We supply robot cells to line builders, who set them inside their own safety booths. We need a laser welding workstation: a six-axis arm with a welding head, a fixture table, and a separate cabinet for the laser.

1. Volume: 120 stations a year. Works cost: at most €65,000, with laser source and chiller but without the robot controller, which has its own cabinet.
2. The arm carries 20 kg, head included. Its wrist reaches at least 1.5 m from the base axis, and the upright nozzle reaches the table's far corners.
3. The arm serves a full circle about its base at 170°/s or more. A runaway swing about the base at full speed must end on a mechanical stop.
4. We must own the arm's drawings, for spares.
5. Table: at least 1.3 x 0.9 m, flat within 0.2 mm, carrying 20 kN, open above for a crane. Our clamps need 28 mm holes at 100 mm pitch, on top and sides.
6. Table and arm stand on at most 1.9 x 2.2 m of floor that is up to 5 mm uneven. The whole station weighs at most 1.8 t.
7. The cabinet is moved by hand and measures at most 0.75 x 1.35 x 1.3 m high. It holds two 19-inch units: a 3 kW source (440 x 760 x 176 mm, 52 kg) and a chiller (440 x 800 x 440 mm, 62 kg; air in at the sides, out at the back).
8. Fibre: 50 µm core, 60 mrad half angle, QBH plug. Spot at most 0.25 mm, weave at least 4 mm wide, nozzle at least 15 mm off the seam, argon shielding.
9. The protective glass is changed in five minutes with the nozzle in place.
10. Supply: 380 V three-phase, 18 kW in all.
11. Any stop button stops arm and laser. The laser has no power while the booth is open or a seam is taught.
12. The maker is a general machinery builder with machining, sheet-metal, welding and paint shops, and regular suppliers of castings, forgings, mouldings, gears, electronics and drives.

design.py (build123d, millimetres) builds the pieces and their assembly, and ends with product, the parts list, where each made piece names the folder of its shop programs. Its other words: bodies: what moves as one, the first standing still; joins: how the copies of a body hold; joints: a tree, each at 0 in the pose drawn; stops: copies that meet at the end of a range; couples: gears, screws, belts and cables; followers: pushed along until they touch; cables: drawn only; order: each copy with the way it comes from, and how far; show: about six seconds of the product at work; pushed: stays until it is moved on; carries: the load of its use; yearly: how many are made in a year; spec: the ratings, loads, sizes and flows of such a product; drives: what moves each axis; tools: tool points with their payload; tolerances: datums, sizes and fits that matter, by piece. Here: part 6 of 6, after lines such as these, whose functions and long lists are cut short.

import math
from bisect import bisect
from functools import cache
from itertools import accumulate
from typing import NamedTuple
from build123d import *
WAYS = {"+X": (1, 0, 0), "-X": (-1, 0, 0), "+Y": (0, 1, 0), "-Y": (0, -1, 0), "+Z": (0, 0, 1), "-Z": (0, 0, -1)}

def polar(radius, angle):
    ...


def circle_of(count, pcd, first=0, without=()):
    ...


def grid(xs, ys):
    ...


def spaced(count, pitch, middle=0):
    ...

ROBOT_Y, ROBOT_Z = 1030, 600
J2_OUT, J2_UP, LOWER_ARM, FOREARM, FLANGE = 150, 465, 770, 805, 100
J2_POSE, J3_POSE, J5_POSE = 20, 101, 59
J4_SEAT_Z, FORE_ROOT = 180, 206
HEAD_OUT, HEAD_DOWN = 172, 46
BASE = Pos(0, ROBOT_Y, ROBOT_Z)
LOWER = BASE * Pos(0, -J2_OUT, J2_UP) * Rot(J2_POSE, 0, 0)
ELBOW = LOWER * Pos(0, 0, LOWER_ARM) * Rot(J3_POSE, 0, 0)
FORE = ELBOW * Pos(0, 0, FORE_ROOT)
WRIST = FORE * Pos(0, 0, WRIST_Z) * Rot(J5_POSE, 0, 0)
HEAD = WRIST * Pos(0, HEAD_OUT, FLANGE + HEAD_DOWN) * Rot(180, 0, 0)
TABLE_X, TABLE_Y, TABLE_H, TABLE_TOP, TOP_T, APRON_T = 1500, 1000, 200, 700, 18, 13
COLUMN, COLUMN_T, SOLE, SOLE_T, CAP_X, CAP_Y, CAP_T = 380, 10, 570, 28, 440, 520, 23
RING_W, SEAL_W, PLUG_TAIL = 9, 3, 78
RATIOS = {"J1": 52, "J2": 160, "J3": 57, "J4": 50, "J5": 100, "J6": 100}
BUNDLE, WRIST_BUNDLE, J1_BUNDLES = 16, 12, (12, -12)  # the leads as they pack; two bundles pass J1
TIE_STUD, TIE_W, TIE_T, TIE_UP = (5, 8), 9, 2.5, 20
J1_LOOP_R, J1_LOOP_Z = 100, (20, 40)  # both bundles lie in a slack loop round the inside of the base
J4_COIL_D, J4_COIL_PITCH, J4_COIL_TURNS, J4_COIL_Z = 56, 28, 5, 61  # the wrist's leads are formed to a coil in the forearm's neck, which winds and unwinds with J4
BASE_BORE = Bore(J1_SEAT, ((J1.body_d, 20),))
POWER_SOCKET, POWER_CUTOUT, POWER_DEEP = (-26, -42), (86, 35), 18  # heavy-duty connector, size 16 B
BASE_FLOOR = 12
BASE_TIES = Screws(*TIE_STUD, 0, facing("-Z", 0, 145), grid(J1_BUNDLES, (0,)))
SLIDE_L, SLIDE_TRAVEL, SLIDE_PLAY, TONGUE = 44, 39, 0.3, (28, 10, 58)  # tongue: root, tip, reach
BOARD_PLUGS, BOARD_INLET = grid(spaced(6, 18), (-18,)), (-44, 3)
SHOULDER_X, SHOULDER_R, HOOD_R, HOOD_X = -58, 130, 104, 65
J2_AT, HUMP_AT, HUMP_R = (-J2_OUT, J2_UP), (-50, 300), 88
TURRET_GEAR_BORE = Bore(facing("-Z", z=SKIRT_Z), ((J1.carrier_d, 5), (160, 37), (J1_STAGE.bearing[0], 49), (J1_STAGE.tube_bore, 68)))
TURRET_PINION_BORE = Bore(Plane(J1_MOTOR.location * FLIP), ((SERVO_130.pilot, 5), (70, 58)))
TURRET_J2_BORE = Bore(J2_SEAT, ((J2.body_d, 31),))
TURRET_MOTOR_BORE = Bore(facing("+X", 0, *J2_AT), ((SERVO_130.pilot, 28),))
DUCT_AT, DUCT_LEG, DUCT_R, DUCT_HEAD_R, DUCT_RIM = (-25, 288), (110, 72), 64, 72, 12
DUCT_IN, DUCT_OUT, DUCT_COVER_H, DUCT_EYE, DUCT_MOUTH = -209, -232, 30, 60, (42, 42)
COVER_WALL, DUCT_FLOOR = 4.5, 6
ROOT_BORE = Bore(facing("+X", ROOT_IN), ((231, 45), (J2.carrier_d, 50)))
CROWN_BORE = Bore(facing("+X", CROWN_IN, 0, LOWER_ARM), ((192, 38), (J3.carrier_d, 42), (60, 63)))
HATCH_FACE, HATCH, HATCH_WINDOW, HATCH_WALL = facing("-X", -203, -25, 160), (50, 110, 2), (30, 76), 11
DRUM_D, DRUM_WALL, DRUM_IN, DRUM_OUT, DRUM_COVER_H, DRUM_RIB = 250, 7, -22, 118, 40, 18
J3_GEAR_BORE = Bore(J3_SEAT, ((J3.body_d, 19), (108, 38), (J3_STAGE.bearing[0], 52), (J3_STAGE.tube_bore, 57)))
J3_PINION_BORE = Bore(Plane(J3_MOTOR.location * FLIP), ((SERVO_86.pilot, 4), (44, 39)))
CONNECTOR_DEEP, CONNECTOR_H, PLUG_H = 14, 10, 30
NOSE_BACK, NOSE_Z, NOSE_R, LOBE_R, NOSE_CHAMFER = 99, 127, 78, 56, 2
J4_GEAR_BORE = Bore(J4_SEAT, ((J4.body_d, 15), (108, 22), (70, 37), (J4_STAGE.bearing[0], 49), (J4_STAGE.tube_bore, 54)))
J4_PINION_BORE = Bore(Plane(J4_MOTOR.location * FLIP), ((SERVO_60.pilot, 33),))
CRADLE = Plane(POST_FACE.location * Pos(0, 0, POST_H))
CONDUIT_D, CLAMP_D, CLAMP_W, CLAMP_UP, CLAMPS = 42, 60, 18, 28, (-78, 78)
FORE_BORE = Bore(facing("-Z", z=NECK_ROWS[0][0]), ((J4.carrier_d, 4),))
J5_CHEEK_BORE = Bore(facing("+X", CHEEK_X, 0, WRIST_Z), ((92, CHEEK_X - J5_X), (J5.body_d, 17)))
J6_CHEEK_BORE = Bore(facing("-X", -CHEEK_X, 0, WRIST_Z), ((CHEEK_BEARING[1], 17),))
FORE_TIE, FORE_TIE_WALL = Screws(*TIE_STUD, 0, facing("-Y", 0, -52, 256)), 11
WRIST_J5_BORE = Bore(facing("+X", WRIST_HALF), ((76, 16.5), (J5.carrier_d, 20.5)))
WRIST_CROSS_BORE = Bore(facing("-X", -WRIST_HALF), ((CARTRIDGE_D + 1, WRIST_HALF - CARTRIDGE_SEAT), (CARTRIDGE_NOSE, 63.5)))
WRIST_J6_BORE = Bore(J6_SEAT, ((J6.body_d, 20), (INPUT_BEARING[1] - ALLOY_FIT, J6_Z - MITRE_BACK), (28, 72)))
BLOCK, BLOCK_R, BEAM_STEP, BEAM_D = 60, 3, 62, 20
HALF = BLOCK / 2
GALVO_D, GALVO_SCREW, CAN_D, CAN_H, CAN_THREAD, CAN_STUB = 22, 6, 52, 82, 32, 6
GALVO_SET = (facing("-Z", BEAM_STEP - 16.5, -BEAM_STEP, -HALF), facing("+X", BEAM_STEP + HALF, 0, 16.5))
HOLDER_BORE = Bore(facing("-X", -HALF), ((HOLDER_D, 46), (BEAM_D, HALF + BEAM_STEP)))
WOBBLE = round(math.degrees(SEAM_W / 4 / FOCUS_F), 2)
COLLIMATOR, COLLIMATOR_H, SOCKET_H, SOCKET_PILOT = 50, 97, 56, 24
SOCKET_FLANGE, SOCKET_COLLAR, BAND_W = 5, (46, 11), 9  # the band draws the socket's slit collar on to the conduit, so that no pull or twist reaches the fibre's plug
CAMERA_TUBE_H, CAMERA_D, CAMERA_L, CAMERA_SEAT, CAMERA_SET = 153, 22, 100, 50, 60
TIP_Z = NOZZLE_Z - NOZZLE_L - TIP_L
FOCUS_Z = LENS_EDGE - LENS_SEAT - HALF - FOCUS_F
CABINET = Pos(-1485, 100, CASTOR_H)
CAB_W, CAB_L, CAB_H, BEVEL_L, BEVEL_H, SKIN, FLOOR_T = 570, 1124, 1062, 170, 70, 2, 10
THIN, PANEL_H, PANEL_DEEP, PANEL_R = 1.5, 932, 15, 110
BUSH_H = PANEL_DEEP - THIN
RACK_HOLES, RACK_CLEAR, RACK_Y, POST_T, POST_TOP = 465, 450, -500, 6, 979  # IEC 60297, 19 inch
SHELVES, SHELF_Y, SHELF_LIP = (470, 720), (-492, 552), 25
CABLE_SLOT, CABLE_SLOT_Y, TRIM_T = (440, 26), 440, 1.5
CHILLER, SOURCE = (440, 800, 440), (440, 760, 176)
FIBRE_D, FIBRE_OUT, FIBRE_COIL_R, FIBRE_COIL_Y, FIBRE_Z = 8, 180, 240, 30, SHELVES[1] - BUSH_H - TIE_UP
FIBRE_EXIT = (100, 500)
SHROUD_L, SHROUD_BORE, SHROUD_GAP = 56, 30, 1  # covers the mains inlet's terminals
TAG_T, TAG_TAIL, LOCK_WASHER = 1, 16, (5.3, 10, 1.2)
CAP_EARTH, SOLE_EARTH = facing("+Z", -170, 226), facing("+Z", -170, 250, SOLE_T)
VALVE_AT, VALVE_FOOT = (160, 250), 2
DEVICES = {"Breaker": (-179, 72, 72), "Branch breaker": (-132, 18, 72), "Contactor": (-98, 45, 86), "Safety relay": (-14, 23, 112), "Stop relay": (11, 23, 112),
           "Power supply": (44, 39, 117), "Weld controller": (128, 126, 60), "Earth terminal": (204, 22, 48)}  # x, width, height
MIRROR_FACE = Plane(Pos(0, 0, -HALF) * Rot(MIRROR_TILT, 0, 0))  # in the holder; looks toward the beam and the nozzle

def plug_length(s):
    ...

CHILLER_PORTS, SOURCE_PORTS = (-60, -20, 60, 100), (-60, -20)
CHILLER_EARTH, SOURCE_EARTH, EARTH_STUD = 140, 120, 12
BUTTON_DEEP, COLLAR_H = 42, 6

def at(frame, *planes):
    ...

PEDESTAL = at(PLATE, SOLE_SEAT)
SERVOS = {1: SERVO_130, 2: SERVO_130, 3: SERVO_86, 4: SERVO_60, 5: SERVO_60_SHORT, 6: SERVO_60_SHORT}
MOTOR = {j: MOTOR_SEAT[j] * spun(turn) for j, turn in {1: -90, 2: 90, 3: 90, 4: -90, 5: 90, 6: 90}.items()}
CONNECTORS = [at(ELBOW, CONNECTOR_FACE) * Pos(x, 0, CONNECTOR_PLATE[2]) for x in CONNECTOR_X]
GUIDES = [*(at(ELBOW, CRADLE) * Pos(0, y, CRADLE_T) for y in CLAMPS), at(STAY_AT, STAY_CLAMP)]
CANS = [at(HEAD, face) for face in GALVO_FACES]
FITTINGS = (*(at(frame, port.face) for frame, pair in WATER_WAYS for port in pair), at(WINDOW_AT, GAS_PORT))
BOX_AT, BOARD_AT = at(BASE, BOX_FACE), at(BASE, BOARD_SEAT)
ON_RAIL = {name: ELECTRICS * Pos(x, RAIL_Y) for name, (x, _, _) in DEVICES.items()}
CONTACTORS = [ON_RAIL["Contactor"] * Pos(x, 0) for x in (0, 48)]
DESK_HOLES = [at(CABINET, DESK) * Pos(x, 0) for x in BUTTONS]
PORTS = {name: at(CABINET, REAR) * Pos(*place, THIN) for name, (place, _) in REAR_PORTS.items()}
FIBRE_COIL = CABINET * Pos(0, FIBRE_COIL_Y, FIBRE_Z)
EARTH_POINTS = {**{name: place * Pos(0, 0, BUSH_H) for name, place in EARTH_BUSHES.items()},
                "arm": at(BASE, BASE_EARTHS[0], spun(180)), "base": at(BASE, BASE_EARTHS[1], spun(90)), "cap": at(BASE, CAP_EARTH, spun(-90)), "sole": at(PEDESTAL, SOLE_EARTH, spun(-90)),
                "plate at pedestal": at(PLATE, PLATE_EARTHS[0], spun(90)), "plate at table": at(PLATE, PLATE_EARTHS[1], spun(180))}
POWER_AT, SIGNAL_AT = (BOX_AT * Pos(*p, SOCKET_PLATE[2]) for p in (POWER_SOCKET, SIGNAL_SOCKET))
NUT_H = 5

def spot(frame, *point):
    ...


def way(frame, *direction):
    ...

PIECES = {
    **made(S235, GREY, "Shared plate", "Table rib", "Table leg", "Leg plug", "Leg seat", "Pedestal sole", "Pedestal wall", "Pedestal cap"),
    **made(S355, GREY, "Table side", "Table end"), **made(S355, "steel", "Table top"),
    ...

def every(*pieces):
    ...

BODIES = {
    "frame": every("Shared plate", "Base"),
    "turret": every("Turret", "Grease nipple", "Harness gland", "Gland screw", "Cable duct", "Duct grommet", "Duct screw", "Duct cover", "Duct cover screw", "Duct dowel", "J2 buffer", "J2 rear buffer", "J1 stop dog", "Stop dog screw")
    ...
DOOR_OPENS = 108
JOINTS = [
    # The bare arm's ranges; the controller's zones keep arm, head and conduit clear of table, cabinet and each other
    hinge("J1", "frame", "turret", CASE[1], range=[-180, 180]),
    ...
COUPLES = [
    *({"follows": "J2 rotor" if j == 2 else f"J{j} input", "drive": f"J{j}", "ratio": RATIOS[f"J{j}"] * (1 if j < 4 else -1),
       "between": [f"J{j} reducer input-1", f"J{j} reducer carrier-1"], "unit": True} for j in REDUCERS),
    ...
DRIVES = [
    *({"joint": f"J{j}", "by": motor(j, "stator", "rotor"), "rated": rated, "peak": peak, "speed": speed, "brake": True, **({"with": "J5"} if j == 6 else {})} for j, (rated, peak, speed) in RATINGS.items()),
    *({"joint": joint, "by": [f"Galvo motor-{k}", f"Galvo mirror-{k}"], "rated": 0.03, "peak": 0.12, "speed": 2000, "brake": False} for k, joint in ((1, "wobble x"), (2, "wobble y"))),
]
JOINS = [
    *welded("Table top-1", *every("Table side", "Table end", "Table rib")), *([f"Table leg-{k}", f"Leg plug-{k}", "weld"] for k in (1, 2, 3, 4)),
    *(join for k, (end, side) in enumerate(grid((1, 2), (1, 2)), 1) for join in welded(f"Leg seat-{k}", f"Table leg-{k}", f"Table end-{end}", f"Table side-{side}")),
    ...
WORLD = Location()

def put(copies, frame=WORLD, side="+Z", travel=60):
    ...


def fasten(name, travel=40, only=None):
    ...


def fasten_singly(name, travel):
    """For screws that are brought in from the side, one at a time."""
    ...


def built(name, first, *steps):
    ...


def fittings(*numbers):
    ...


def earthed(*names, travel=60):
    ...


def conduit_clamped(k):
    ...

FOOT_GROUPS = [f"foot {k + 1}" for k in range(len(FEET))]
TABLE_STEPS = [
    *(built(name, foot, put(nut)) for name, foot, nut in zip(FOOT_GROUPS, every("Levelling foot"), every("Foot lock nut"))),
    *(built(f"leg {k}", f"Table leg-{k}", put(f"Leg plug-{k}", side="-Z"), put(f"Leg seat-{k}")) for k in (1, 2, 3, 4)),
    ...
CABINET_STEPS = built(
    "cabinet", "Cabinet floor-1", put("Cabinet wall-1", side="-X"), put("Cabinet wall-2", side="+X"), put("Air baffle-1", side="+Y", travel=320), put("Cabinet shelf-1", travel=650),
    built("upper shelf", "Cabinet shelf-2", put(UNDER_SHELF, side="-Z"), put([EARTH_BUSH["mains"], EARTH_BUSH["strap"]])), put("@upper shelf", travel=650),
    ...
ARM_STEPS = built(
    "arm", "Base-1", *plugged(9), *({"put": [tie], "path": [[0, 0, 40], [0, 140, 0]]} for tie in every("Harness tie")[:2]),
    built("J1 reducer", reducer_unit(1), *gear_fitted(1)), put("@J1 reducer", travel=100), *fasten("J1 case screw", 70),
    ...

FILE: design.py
HEAD_STEPS = built(
    "head", "Mirror block-1", put("Head dowel-1", side="-X"), put(every("Head dowel")[1:3], side="+Y"),
    built("holder", "Mirror holder-1", put("Fixed mirror-1", at(HEAD, HOLDER_BORE.face, MIRROR_FACE))), put("@holder", side="-X"), *fasten("Holder screw"),
    *fittings(5, 6),
    *(step for k in (1, 2) for step in (put([f"Galvo motor-{k}", f"Galvo mirror-{k}"], CANS[k - 1], travel=130), put(f"Galvo set screw-{k}", at(HEAD, GALVO_SET[k - 1])),
                                        put(f"Galvo can-{k}", CANS[k - 1], travel=100), put(f"Can grommet-{k}", CANS[k - 1]))),
    put("Block lid-1", side="-Y"), put("Block lid-2", side="-Z"), *fasten("Lid screw"),
    built("camera", "Camera tube-1", put("Camera-1", travel=120), put("Camera set screw-1", side="+Y")), put("@camera", travel=100),
    built("collimator", "Collimator block-1", put("Collimating lens-1", side="-Z"), put("Lens ring-1", side="-Z"), *fittings(3, 4), put("Plug box-1", side="-X"), *fasten("Plug box screw")),
    put("@collimator", travel=170), *fasten("Collimator screw", 70), put("Fibre socket-1", travel=80), *fasten("Fibre socket screw", 70), *fittings(1, 2), put("Conduit band-1"),
    built("focus", "Focus block-1", put("Focus lens-1"), put("Lens ring-2"), *fittings(7, 8)), put("@focus", side="-Z"), put("Window block-1", side="-Z"), *fasten("Focus screw"), *fittings(9),
    built("drawer", "Window drawer-1", put("Window seal-1"), put("Protective window-1"), put("Window ring-1"), put("Drawer seal-1"), put("Drawer seal-2", side="-Z")),
    put("@drawer", side="-Y", travel=120), *fasten("Drawer screw", 70),
    put("Nozzle tube-1", side="-Z"), put("Nozzle tip-1", side="-Z"), put("Insulating spacer-1", side="+Y"),
    built("bracket", "Bracket upright-1", put(every("Head dowel")[3:5], side="-Y"), put(every("Head dowel")[5:], side="+Y"), put("Bracket adapter-1", side="+Y"), *fasten("Upright screw")),
    put("@bracket", side="+Y"), put(every("Insulating bush"), side="+Y", travel=150), put(every("Head washer"), side="+Y", travel=150), *fasten("Head screw", 150))
SUPPORT = at(ELBOW, CRADLE)
ORDER = [
    *TABLE_STEPS, {"put": ["Shared plate-1"]}, *(put(f"@{foot}", side="-Z") for foot in FOOT_GROUPS), put("@table"), *fasten("Leg screw"), put("@pedestal", travel=600), *fasten("Pedestal screw", 600),
    ARM_STEPS, put("@arm", travel=150), *fasten_singly("Base screw", 10), HEAD_STEPS, put("@head", side="-Z", travel=150), *fasten("Tool screw", 20),
    put("Conduit post-1", SUPPORT), *fasten("Post screw", 200), put("Conduit cradle-1", SUPPORT), *fasten("Cradle screw, thread lock", 80),
    *conduit_clamped(1), *conduit_clamped(2), *conduit_clamped(3), *earthed("cap", "sole", "plate at pedestal", "plate at table", "table"),
    CABINET_STEPS, put("@cabinet", side="-X", travel=200),
]


# Cables

def via(body, frame, point, direction, lane=(0, 0), across=(0, 1, 0)):
    """A point of a cable's way; lane sets it off the middle of its bundle."""
    ahead = Vector(direction).normalized()
    side = Vector(across) - ahead * ahead.dot(Vector(across))
    shift = side.normalized() * lane[0] + ahead.cross(side.normalized()) * lane[1] if any(lane) else Vector()
    return [body, spot(frame, *(Vector(point) + shift)), way(frame, *ahead)]


def cable(d, *through, finish="black rubber"):
    return {"d": d, "finish": finish, "through": list(through)}


UP, DOWN, RIGHT, LEFT, BACK, FORTH = (WAYS[w] for w in ("+Z", "-Z", "+X", "-X", "+Y", "-Y"))
MOTOR_BODY = {1: "turret", 2: "turret", 3: "elbow", 4: "elbow", 5: "forearm", 6: "forearm"}
LANES = dict(zip(grid(SERVOS, (True, False)), ((-4, 0), (0, 5.2), (4, 0), (0, -5.2), (0, 0), *circle_of(7, BUNDLE - 5))))
WRIST_LEADS = dict(zip(grid((5, 6), (True, False)), spaced(4, 90)))  # where each lies round its bundle


def plug(j, power):
    s = SERVOS[j]
    if power and s.frame > 100:
        return via(MOTOR_BODY[j], MOTOR[j], (6 - s.frame / 2 - plug_length(s), 0, -s.stator - PLUG_TAIL), UP)
    point = (-s.frame / 2 - plug_length(s), 0, 16 - s.stator) if power else (-0.32 * s.frame - 9, 0, -s.stator - s.brake - 0.62 * s.encoder)
    if j == 5:  # its plugs lead out sideways, as the J6 motor stands close before them
        return via(MOTOR_BODY[j], MOTOR[j], Vector(point) + (plug_length(s) / 2, -6 if power else 7, 0), BACK if power else FORTH)
    return via(MOTOR_BODY[j], MOTOR[j], point, RIGHT)


def on_connector(j, power, z):
    return via("elbow", CONNECTORS[not power], (0, spaced(2, 8)[j - 5], z), UP)


def motor_cable(j, power):
    """From the base to the motor, or for J5 and J6 to the connector in the elbow."""
    lane, x, z = LANES[j, power], J1_BUNDLES[j > 2], J1_LOOP_Z[j > 2]
    slack = [*(((*polar(J1_LOOP_R, a), z), polar(1, a - 90)) for a in (35, -35, -105, -175)), ((x - 52, 48, z + 14), (1, 0, 0.4))]
    route = [via("frame", POWER_AT, (spaced(6, 13)[j - 1], 0, -POWER_DEEP), DOWN) if power else via("frame", BOARD_AT, (*BOARD_PLUGS[j - 1], 9), UP),
             via("frame", BASE, (x, BASE_TIES.face.origin.Y, BASE_FLOOR + TIE_UP), FORTH, lane, UP), *(via("frame", BASE, *p, lane, UP) for p in slack),
             via("frame", BASE, (x, 0, 108), UP, lane), via("turret", BASE, (x, 0, 252), UP, lane)]
    if j < 3:
        route += [via("turret", BASE, (14, -46, 290), FORTH, lane, UP), via("turret", BASE, (50, -88, 290), RIGHT, lane, UP), via("turret", BASE, (90, -88, 290), RIGHT, lane, UP)]
        loop = {(1, True): [((128, -36, 330), (0, 0.6, 1)), ((128, -22, 470), UP), ((132, 5, 504), BACK)], (1, False): [((118, -36, 340), (0, 0.6, 1)), ((114, 16, 440), (0, 0.5, 1))],
                (2, True): [((205, -128, 312), (1, -0.3, 0.2)), ((236, -143, 345), UP)], (2, False): [((175, -105, 330), (0.5, -0.1, 1)), ((200, -128, 378), (0.1, -0.6, 1))]}
        return cable(8 if power else 5, *route, *(via("turret", BASE, *p) for p in loop[j, power]), plug(j, power))
    climb = (0, J2_AT[0] - DUCT_AT[0], J2_AT[1] - DUCT_AT[1])
    route += [via("turret", BASE, (SHOULDER_X, *DUCT_AT), LEFT, lane), via("turret", BASE, (-195, *DUCT_AT), LEFT, lane), via("turret", BASE, (-236, -58, 336), climb, lane),
              via("turret", BASE, (-242, -132, 440), climb, lane), via("turret", BASE, (DUCT_IN - DUCT_FLOOR / 2, *J2_AT), RIGHT, lane),
              *(via("lower arm", LOWER, p, d, lane) for p, d in (((-160, -10, 62), (0, -0.2, 1)), (HATCH_FACE.offset(-BUSH_H - TIE_UP).origin, UP), ((-180, -20, 440), (0, 0.2, 1)), ((-186, 4, 715), UP), ((-142, 0, LOWER_ARM), RIGHT))),
              via("elbow", ELBOW, (DRUM_IN, 0, 0), RIGHT, lane)]
    if j < 5:
        loop = {(3, True): [((12, -2, -48), DOWN), ((48, -42, -88), (0.6, -1, 0))], (3, False): [((40, 4, -38), (1, 0, -0.5)), ((120, -42, -68), (0.5, -1, 0))],
                (4, True): [((4, 30, 18), (0.2, 1, 0.6)), ((18, 76, 50), (0.7, 0.3, 1))], (4, False): [((4, 36, 2), (0, 1, 0.05)), ((20, 68, 7), (1, 0.1, 0.1))]}
        return cable(6 if power and j == 3 else 5, *route, *(via("elbow", ELBOW, *p) for p in loop[j, power]), plug(j, power))
    return cable(5, *route, on_connector(j, power, -CONNECTOR_DEEP))


def wrist_cable(j, power):
    """From its plug, in a service loop round the J4 motor, through J4 and round the coil to the motor."""
    angle = WRIST_LEADS[j, power]
    lane, tied = (polar((WRIST_BUNDLE - 5) / 2, angle - 90 + turn) for turn in (-105, 105))
    loop = (((136, 12, 26), (0, -1, 0.8)), ((84, -42, 68), LEFT), ((30, -40, 72), (-1, 0.2, 0.15)))
    rise, high = J4_COIL_PITCH / (math.pi * J4_COIL_D), J4_COIL_PITCH * J4_COIL_TURNS
    coil = [((*polar(J4_COIL_D / 2, angle + a), J4_COIL_Z + J4_COIL_PITCH * a / 360), (*polar(1, angle + a + 90), rise)) for a in range(0, 360 * J4_COIL_TURNS + 1, 90)]
    into, out_of = (((*polar(J4_COIL_D / 2 - 2, angle + 43 * end), J4_COIL_Z + high / 2 + end * (high / 2 + 12.5)), (*polar(end, angle + 157 * end), 1.1)) for end in (-1, 1))
    route = [on_connector(j, power, PLUG_H), *(via("elbow", ELBOW, *p, lane, across) for p, across in zip(loop, (LEFT, BACK, BACK))),
             *(via("elbow", ELBOW, (0, 0, z), UP, lane) for z in (NOSE_Z - 8, FORE_ROOT + 10)), *(via("forearm", FORE, *p) for p in (into, *coil, out_of)),
             *(via("forearm", FORE, (0, 0, z), UP, tied) for z in spaced(2, TIE_W, FORE_TIE.face.origin.Z))]
    if j == 5:
        x, y = (15, 35.5) if power else (-22, -35.5)
        route += [via("forearm", FORE, (x, y, 310), UP), via("forearm", FORE, (x, y, 368), UP)]
    return cable(5, *route, plug(j, power))


CONDUIT_END = HEAD * Pos(BEAM_STEP, -BEAM_STEP, HALF + COLLIMATOR_H + SOCKET_H - SOCKET_COLLAR[1])
CONDUIT = cable(
    CONDUIT_D, *(via("frame", PORTS["conduit"], (0, 0, z), UP) for z in (0, 30)),
    *(via("frame", WORLD, *p) for p in (((-1415, 888, 716), (-0.35, 1, -0.93)), ((-1490, 970, 520), (-0.35, 0, -0.93)), ((-1485, 980, 170), (0.5, 0.1, -0.86)), ((-1250, 1072, 24), (1, 0.6, 0)),
                                        ((-480, 1540, 24), RIGHT), ((-275, 1520, 118), (0.7, -0.12, 0.7)), ((-170, 1470, 380), (0.1, -0.15, 1)))),
    via("turret", BASE, (-76, 190, 310), (0.2, -1, 0.9)), via("turret", GUIDES[2], (0, 0, CLAMP_UP), BACK),
    via("elbow", WORLD, (-7, 1128, 1716), UP), via("elbow", WORLD, (-6, 1018, 2064), (0, -0.65, 0.76)), via("elbow", WORLD, (-4, 740, 2188), (0, -1, -0.02)),
    *(via("elbow", guide, (0, 0, CLAMP_UP), BACK) for guide in GUIDES[:2]),
    via("elbow", WORLD, (3, 10, 1838), FORTH), via("tool", WORLD, (12, -240, 1795), (0.08, -0.75, -0.62)), via("tool", CONDUIT_END, (0, 0, 0), DOWN))


def inside(d, *points, finish="black rubber"):
    return cable(d, *(p if isinstance(p, list) else via("frame", CABINET, *p) for p in points), finish=finish)


def terminal(device, dx, side, leaving, k=0):
    """A screw terminal on a rail device's front (-1) or rear (1) shoulder."""
    return via("frame", CONTACTORS[k] if device == "Contactor" else ON_RAIL[device], (dx, 34 * side, 0.7 * DEVICES[device][2]), UP if leaving else DOWN)


def jumper(d, start, end):
    a, b = Vector(start[1]), Vector(end[1])
    crest = (a + b) / 2
    return cable(d, start, via("frame", WORLD, (crest.X, crest.Y, max(a.Z, b.Z) + 0.45 * min((b - a).length, 130)), (b.X - a.X, b.Y - a.Y, 0)), end)


def through_shelf(x, *shelves, direction=DOWN):
    return [((x, CABLE_SLOT_Y, SHELVES[k]), direction) for k in shelves]


def to_source(d, start, x, out=0, finish="black rubber"):
    """From the rail, down through the upper shelf, to the back of the laser source."""
    rail_x = start[1][0] - CABINET.position.X
    return inside(d, start, ((rail_x, -290, 850), BACK), ((x, 370, 790), BACK), *through_shelf(x, 1), ((x, SOURCE_BACK + out, SOURCE_Z), FORTH), finish=finish)


def from_port(name, x=0, y=0):
    return via("frame", PORTS[name], (x, y, -14), DOWN)


def on_tag(name, direction=FORTH):
    return via("door" if name == "door" else "frame", EARTH_POINTS[name], (0, TAG_TAIL + 1, 3), direction)


def from_inlet(x=0, y=0):
    """Out through the neck of the inlet's shroud."""
    return from_port("mains", x, y), via("frame", PORTS["mains"], (x, y, -THIN - NUT_H - SHROUD_GAP - SHROUD_L), DOWN)


def into_conduit(x=0, y=0):
    return via("frame", PORTS["conduit"], (x, y, -14), UP)


def bond(a, b, *between):
    """A 6 mm2 strap between two earth points."""
    return cable(4, on_tag(a, (0, 1, 0.3)), *between, on_tag(b, (0, -1, -0.3)), finish=EARTH)


def on_head(d, *points, finish="black rubber"):
    return cable(d, *(p if isinstance(p, list) else via("tool", HEAD, *p) for p in points), finish=finish)


def fitting(k, direction):
    return via("tool", FITTINGS[k], (0, 0, 16), direction)


def hose(*points):
    return on_head(6, *points, finish="clear")


CHILLER_BACK, SOURCE_BACK, CHILLER_Z, SOURCE_Z = RACK_Y + CHILLER[1], RACK_Y + SOURCE[1], FLOOR_T + 390, SHELVES[0] + SKIN + 88
HOSE, EARTH = "blue plastic", "green plastic"
HEAD_LEADS = [
    on_head(4, via("tool", CANS[0], (0, 0, 60), UP), via("tool", CANS[0], (0, 0, CAN_H + 1), UP), ((-68, -62, 18), UP), ((-20, -68, 84), (1, 0, 0.4)), ((17, -70, 92), RIGHT)),
    on_head(4, via("tool", CANS[1], (0, 0, 60), UP), via("tool", CANS[1], (0, 0, CAN_H + 4), UP), ((42, -25, 150), (-0.6, -1, 0)), ((27, -52, 125), DOWN)),
    on_head(3, ((0, 0, HALF + CAMERA_SEAT + CAMERA_L), UP), ((8, -22, 200), (0.35, -1, 0)), ((24, -62, 125), DOWN)),
    on_head(4, ((37, -70, 165), LEFT), ((24, -73, 125), DOWN)),
    hose(((80, -54, 240), (0.5, 0.1, -1)), ((124, -48, 190), DOWN), fitting(0, DOWN)),
    hose(fitting(1, UP), ((-8, -48, 120), DOWN), fitting(2, DOWN)),
    hose(fitting(3, UP), ((124, -44, 93), UP), ((105, -34, 113), LEFT), ((85, -30, 90), DOWN), fitting(4, DOWN)),
    hose(fitting(5, UP), ((50, -76, -74), (-1, -0.5, 0)), ((-30, -84, -56), (-1, 0.2, 0.1)), ((-70, -42, -51), BACK), fitting(6, DOWN)),
    hose(fitting(7, UP), ((76, -12, -51), RIGHT), ((100, -12, -24), UP), ((99, -18, 90), UP), ((84, -30, 190), UP), ((72, -45, 240), (-0.3, -0.4, 1))),
    hose(((62, -42, 240), (0.2, 0.5, -1)), ((106, -6, 90), (0, 0.2, -1)), ((99, 18, -40), DOWN), fitting(8, DOWN)),
]
EARTH_LEADS = [
    inside(4, *from_inlet(0, -8), ((-245, -150, 750), FORTH), on_tag("mains"), finish=EARTH),
    inside(4, *from_inlet(0, 8), via("frame", PORTS["mains"], (0, 30, -84), BACK), via("frame", PORTS["mains"], (0, 52, -50), UP), on_tag("rear"), finish=EARTH),
    inside(4, on_tag("strap", BACK), ((-150, -515, 760), UP), ((-90, -525, 805), UP), on_tag("door"), finish=EARTH),
    inside(4, via("frame", POWER_AT, (-24, 12, -POWER_DEEP), DOWN), on_tag("arm", (0, -1, -1)), finish=EARTH),
    inside(4, via("frame", POWER_AT, (-8, 12, -POWER_DEEP), DOWN), via("frame", BOX_AT, (-16, -19, -34), (1, 0.5, 0)), on_tag("sockets", (0, -1, -1)), finish=EARTH),
    bond("base", "cap", via("frame", BASE, (-136, CAP_EARTH.origin.Y, 160), DOWN), via("frame", BASE, (-126, CAP_EARTH.origin.Y, 36), DOWN)),
    bond("sole", "plate at pedestal", via("frame", PEDESTAL, (-128, SOLE / 2, SOLE_T + 6), (0.2, 1, -0.4))), bond("plate at table", "table"),
    inside(4, *from_inlet(-8), ((160, -150, 810), (0.3, -1, 0)), ((196, -305, 800), FORTH), terminal("Earth terminal", -8, 1, False), finish=EARTH),
    to_source(4, terminal("Earth terminal", 0, 1, True), SOURCE_EARTH, EARTH_STUD, EARTH),
    inside(4, terminal("Earth terminal", 8, 1, True), ((212, -290, 830), BACK), ((CHILLER_EARTH, 370, 800), BACK), *through_shelf(CHILLER_EARTH, 1, 0),
           ((CHILLER_EARTH, CHILLER_BACK + EARTH_STUD, CHILLER_Z), FORTH), finish=EARTH),
    {**jumper(4, terminal("Earth terminal", 0, -1, True), terminal("Power supply", 0, -1, False)), "finish": EARTH},
]
CABINET_LEADS = [
    inside(12, *from_inlet(), ((-174, -150, 850), FORTH), ((-179, -300, 850), FORTH), terminal("Breaker", 0, 1, False)),
    jumper(8, terminal("Breaker", -9, -1, True), terminal("Contactor", 0, -1, False)), jumper(8, terminal("Contactor", -8, 1, True), terminal("Contactor", 8, 1, False, 1)),
    inside(12, terminal("Contactor", 0, -1, True, 1), ((-50, -360, 870), BACK), ((-130, 370, 790), BACK), *through_shelf(-130, 1), ((-150, SOURCE_BACK, SOURCE_Z), FORTH)),
    jumper(5, terminal("Breaker", 14, -1, True), terminal("Branch breaker", 0, -1, False)),
    inside(8, terminal("Branch breaker", -4, 1, True), ((-136, -300, 820), BACK), ((-195, 370, 775), BACK), *through_shelf(-195, 1, 0), ((-170, CHILLER_BACK, CHILLER_Z), FORTH)),
    jumper(5, terminal("Branch breaker", 5, 1, True), terminal("Power supply", 15, -1, False)),
    to_source(6, terminal("Weld controller", 2, 1, True), 40), to_source(4, terminal("Safety relay", 1, 1, True), -90),
    inside(4, ((10, CHILLER_BACK, CHILLER_Z), BACK), *through_shelf(10, 0, direction=UP), ((10, SOURCE_BACK, SOURCE_Z), FORTH)),
    jumper(4, terminal("Power supply", -15, 1, True), terminal("Safety relay", 7, 1, False)), jumper(4, terminal("Power supply", 15, 1, True), terminal("Weld controller", -53, 1, False)),
    jumper(3, terminal("Safety relay", -8, -1, True), terminal("Contactor", 14, -1, False)), jumper(3, terminal("Safety relay", -3, -1, True), terminal("Contactor", 14, -1, False, 1)),
    *(inside(3, via("frame", hole, (0, 0, -BUTTON_DEEP), DOWN), terminal("Weld controller", 20 * k - 40, -1, False)) for k, hole in enumerate(DESK_HOLES[1:4])),
    inside(3, via("frame", DESK_HOLES[0], (0, 0, -BUTTON_DEEP), DOWN), terminal("Safety relay", 1, -1, False)),
    inside(3, via("frame", DESK_HOLES[4], (0, 0, -BUTTON_DEEP), DOWN), terminal("Stop relay", 0, -1, False)),
    jumper(3, terminal("Safety relay", -10, 1, True), terminal("Contactor", 10, 1, False)), jumper(3, terminal("Contactor", 17, 1, True), terminal("Contactor", -4, 1, False, 1)),
    jumper(3, terminal("Contactor", -14, 1, True, 1), terminal("Safety relay", 10, 1, False)), jumper(3, terminal("Safety relay", 4, 1, True), terminal("Weld controller", -38, 1, False)),
    inside(4, via("frame", DESK_HOLES[5], (0, 0, -BUTTON_DEEP), DOWN), ((70, -440, 900), (-1, 0.1, -0.2)), terminal("Stop relay", 5, -1, False)),
    jumper(3, terminal("Power supply", 9, 1, True), terminal("Stop relay", 9, 1, False)), jumper(3, terminal("Stop relay", 10, -1, True), terminal("Safety relay", 4, -1, False)),
    inside(5, from_port("robot", 7), ((-19, -300, 860), FORTH), terminal("Safety relay", -5, 1, False)),
    inside(6, from_port("robot"), ((4, -300, 860), FORTH), terminal("Stop relay", -7, 1, False)),
    inside(6, from_port("robot", -7), ((108, -300, 820), FORTH), terminal("Weld controller", -18, 1, False)),
    inside(5, from_port("booth", 4, 3), ((-16, -290, 885), FORTH), terminal("Safety relay", -2, 1, False)),
    inside(4, from_port("booth", -4, 3), ((13, -290, 885), FORTH), terminal("Stop relay", 2, 1, False)),
    inside(4, from_port("booth", 0, -5), via("frame", PORTS["booth"], (0, -38, -48), FORTH), via("frame", PORTS["robot"], (0, 8, -14), UP)),
    inside(4, terminal("Weld controller", 32, 1, True), ((158, -300, 805), BACK), ((VALVE_AT[0], VALVE_AT[1] - 16, SHELVES[1] + 48), BACK)),
    inside(6, terminal("Weld controller", 55, 1, True), ((184, -300, 805), BACK), ((190, 370, 790), BACK), *through_shelf(170, 1), into_conduit(-11)),
    inside(6, from_port("gas"), ((VALVE_AT[0], VALVE_AT[1] + 22, SHELVES[1] + 16), FORTH), finish=HOSE),
    inside(6, ((VALVE_AT[0], VALVE_AT[1] - 22, SHELVES[1] + 16), FORTH), ((120, 185, 740), LEFT), ((62, 390, 760), BACK), *through_shelf(62, 1), into_conduit(11), finish=HOSE),
    *(inside(12, ((x, CHILLER_BACK + 20, CHILLER_Z), BACK), *through_shelf(x, 0, direction=UP), ((x, SOURCE_BACK + 20, SOURCE_Z), FORTH), finish=HOSE) for x in SOURCE_PORTS),
    *(inside(6, ((x, CHILLER_BACK + 20, CHILLER_Z), BACK), *through_shelf(x + 110, 0, direction=UP), ((x + 70, 475, 630), (-0.5, 0.3, 1)), into_conduit(side, -10), finish=HOSE)
      for x, side in zip(CHILLER_PORTS[2:], (4, -4))),
]
# Half a turn behind the source, one and a half in the clips, then straight into the gland: 3.7 m of the fibre's 10, nowhere under 200 in radius
FIBRE_TURN, FIBRE_RISE = (FIBRE_OUT + FIBRE_COIL_R) / 2, 80
FIBRE = inside(
    FIBRE_D, ((FIBRE_OUT, SOURCE_BACK + 20, SOURCE_Z), BACK),
    *(via("frame", CABINET * Pos(FIBRE_OUT - FIBRE_TURN, SOURCE_BACK + 20, SOURCE_Z), (*polar(FIBRE_TURN, a), FIBRE_RISE * (a / 180) ** 2), (*polar(1, a + 90), FIBRE_RISE * a / 90 / (math.pi * FIBRE_TURN)))
      for a in range(20, 181, 20)),
    *(via("frame", FIBRE_COIL, (*polar(FIBRE_COIL_R, a), FIBRE_D * (min(max(a, 360), 540) - 450) / 180), polar(1, a + 90)) for a in range(180, 721, 30)),
    ((*FIBRE_EXIT, FIBRE_Z), BACK), into_conduit(), finish="yellow plastic")


def nozzle_at(x, y, lift, turn=0):
    """Joint values that stand the nozzle upright at x, y, its focus lift above the table, with the head turned by turn."""
    ox, oy = polar(HEAD_OUT, turn - 90)
    across, ahead = x - ox, ROBOT_Y - y + oy
    out, up = math.hypot(across, ahead) - J2_OUT, TABLE_TOP + lift - FOCUS_Z + HEAD_DOWN + FLANGE - ROBOT_Z - J2_UP
    elbow = math.acos((out ** 2 + up ** 2 - LOWER_ARM ** 2 - FOREARM ** 2) / (2 * LOWER_ARM * FOREARM))
    shoulder = math.atan2(out, up) - math.atan2(FOREARM * math.sin(elbow), LOWER_ARM + FOREARM * math.cos(elbow))
    j1, j2, j3 = math.degrees(math.atan2(across, ahead)), math.degrees(shoulder) - J2_POSE, math.degrees(elbow) - J3_POSE
    return {name: round(value, 1) for name, value in (("J1", j1), ("J2", j2), ("J3", j3), ("J4", 0), ("J5", -j2 - j3), ("J6", j1 - turn))}


def bands(position, *seats):
    """seats: a bore, the step of it that fits and, unless it is an H fit, its band; the first bore's face is the datum."""
    features = [{"at": spot(bore.face.location, 0, 0, 1 - bore.steps[k][1]), "d": bore.steps[k][0], "size": band[0] if band else "H7" if bore.steps[k][0] <= 100 else "H8", "position": position, "ra": 1.6}
                for bore, k, *band in seats]
    first = seats[0][0]
    return {"general": "ISO 2768-mK", "datums": [spot(first.face.location, *polar(first.steps[0][0] / 2 + 2, 10), 0), features[0]["at"]], "features": features}


def faced(*point):
    return {"general": "ISO 2768-mK", "features": [{"at": list(point), "place": 0.05, "ra": 3.2}]}


TOLERANCES = {
    "Table top": faced(25, 25, TOP_T), "Pedestal cap": faced(0, COLUMN / 2, 0), "Pedestal sole": faced(0, COLUMN / 2, 0),
    "Base": bands(0.1, (BASE_BORE, 0)),
    "Turret": bands(0.06, (TURRET_GEAR_BORE, 0), (TURRET_GEAR_BORE, 2), (TURRET_PINION_BORE, 0), (TURRET_J2_BORE, 0), (TURRET_MOTOR_BORE, 0)),
    "Lower arm": bands(0.15, (ROOT_BORE, 1), (CROWN_BORE, 1)),
    "J3 gear case": bands(0.05, (J3_GEAR_BORE, 0), (J3_GEAR_BORE, 2), (J3_PINION_BORE, 0)),
    "J4 gear case": bands(0.05, (J4_GEAR_BORE, 0), (J4_GEAR_BORE, 3), (J4_PINION_BORE, 0)),
    "Forearm": bands(0.1, (FORE_BORE, 0), (J5_CHEEK_BORE, 1), (J6_CHEEK_BORE, 0)),
    "Wrist housing": bands(0.05, (WRIST_J6_BORE, 0), (WRIST_J6_BORE, 1, "JS6"), (WRIST_J5_BORE, 1), (WRIST_CROSS_BORE, 1)),
}

product = {
    "name": "Robotic laser welding workstation with six-axis arm",
    "yearly": 120,
    "pieces": PIECES,
    "bodies": BODIES,
    "joins": JOINS,
    "joints": JOINTS,
    # J1 and J2 meet a buffer one to three degrees past each end of their ranges, J3 within half a degree. J1's stop should take arm, rotor and rated load at 190 degrees a second with the drive cut
    # It can't take a drive that still pushes, nor the motor's own limit of 231 degrees a second: its tubes must be enlarged before release
    # The stops of J2 and J3 take the drives' peak torque and an overrun at teach speed; the controller's axis limits brake anything faster
    "stops": [{"joint": "door", "at": 0, "between": ["Cabinet door-1", "Latch keeper-1"]}, {"joint": "door", "at": DOOR_OPENS, "between": ["Cabinet door-1", "Cabinet wall-1"]},
              *({"joint": "J1 stop", "at": side * SLIDE_TRAVEL, "between": ["J1 stop slide-1", pad]} for side, pad in zip((-1, 1), every("J1 buffer")))],
    "followers": [{"joint": "J1 stop", "between": ["J1 stop slide-1", "J1 stop dog-1"], "pushed": True}],
    "couples": COUPLES,
    "drives": DRIVES,
    "tools": [{"on": "Tool flange-1", "at": spot(WRIST, 0, 0, FLANGE), "payload_kg": 20}],  # head and bracket are part of the 20 kg
    # Arm rails, from the robot controller in its own cabinet, through the two sockets on the base:
    #   200 V servo phases: J1 and J2 11 A (37 A peak), J3 6 A (21 A), J4 2.8 A (11 A), J5 and J6 1.5 A (6 A); one amplifier and one power cable each
    #   In the power socket J1 to J3 have the 40 A contacts, J4 two of 10 A for each phase, and J5, J6 and the brakes one for each wire
    #   24 V 3 A for the six brakes, a pair in each power cable; the controller's safety relay drops them and the amplifiers
    #   5 V 0.6 A and six serial pairs, one for each amplifier, by the round socket to the encoder board, and on by one cable to each encoder; the board's 3.6 V 2.4 Ah cell keeps their counts
    #   Earth: from the power socket to the base casting itself and to the socket plate; 6 mm2 straps lead on from base to pedestal, pedestal to plate and plate to table
    # Cabinet rails:
    #   380 V 3-phase 32 A: mains inlet, breaker, two contactors in series, laser source; 230 V 12 A through the 16 A branch breaker to chiller and power supply
    #   Earth: from the inlet to the welded body, the rear panel and the earth terminal, and from that to source, chiller and power supply; a strap to the door
    #   24 V 10 A: power supply to stop relay, safety relay (contactor coils) and weld controller (lamp, two buttons, gas valve)
    #   The weld controller fires the source by its control lead; the chiller's flow switch lies in the source's interlock
    #   15 V 3 A and 12 V 0.2 A: the weld controller's scanner drivers and camera supply, through the conduit to the head's plug box
    # Two safety circuits, each of two channels:
    #   Stop relay: the desk's stop button, the robot's stop buttons (interface socket) and the booth's (booth socket) in series; the desk's third button resets it
    #     Two of its contacts go to the robot's external stop, which cuts the drives, and two into the safety relay's channels: any stop button stops arm and laser
    #   Safety relay, for the laser alone: stop relay, key switch, booth door, and the robot's mode switch, open in teach, in series; it opens both contactors and the source's interlock
    #     It closes only on the reset button outside the booth's door, with both contactors' mirror contacts shut; its signal contact tells the weld controller and lights the booth's lamp
    #   The door's second pair of contacts passes from booth socket to interface socket, to the robot's fence input; in teach the pendant's enabling switch takes its place
    #   So a seam is taught at low speed with the door open, the key out and the source off the mains. Booth, door switch, outer buttons and lamp are the site's
    # The conduit holds the fibre, two water hoses, the gas hose and the head's lead. It is clamped on the turret, twice on the elbow, and at the head
    #   The slack on the floor serves J1, the arch J2 and J3, and the loop in front the wrist
    "cables": [CONDUIT, FIBRE, *(motor_cable(j, power) for j in SERVOS for power in (True, False)), *(wrist_cable(*lead) for lead in WRIST_LEADS),
               cable(8, via("frame", SIGNAL_AT, (0, 0, -14), DOWN), via("frame", BASE, (-52, 194, 91), UP), via("frame", BOARD_AT, (*BOARD_INLET, 9), DOWN)),
               *HEAD_LEADS, *CABINET_LEADS, *EARTH_LEADS],
    "order": ORDER,
    "show": [
        {"move": {**nozzle_at(-350, -250, 120), "latch": -90}, "seconds": 1},
        {"move": nozzle_at(-350, -250, 4), "seconds": 0.5},
        *({"move": {**nozzle_at(x, -250, 4), "wobble x": WOBBLE * swing, "wobble y": -WOBBLE * swing}, "seconds": 0.6, "steady": True} for x, swing in ((-175, 1), (0, -1), (175, 1), (350, -1))),
        {"move": {**nozzle_at(350, 50, 4, 60), "wobble x": 0, "wobble y": 0}, "seconds": 1},
        {"move": {"J1": 60, "J2": -25, "J3": -20, "J4": 90, "J5": -15, "J6": -90}, "seconds": 1.2},
        {"move": dict.fromkeys(RATIOS, 0), "seconds": 1.2},
    ],
    "carries": [{"on": ["Table top-1"], "newtons": 20000}],
    # grams: an estimate; the arm's 230 kg, with plate, table, pedestal, head and cabinet. watts: the cabinet's 12 kW, the 4 kW to which the robot controller caps the arm while the laser fires, and 2 kW for that controller's losses
    "spec": {"grams": 1480000, "volts": 380, "watts": 18000,
             "flows": [{"of": "argon", "bar": 0.1, "in": spot(FITTINGS[-1], 0, 0, 14), "out": spot(HEAD, 0, 0, TIP_Z + 2), "bore": 2},
                       *({"of": "water", "bar": 4, "in": spot(a, 0, 0, 14), "out": spot(b, 0, 0, 14), "bore": 2} for a, b in zip(FITTINGS[::2], FITTINGS[1::2]))]},
    "tolerances": TOLERANCES,
}
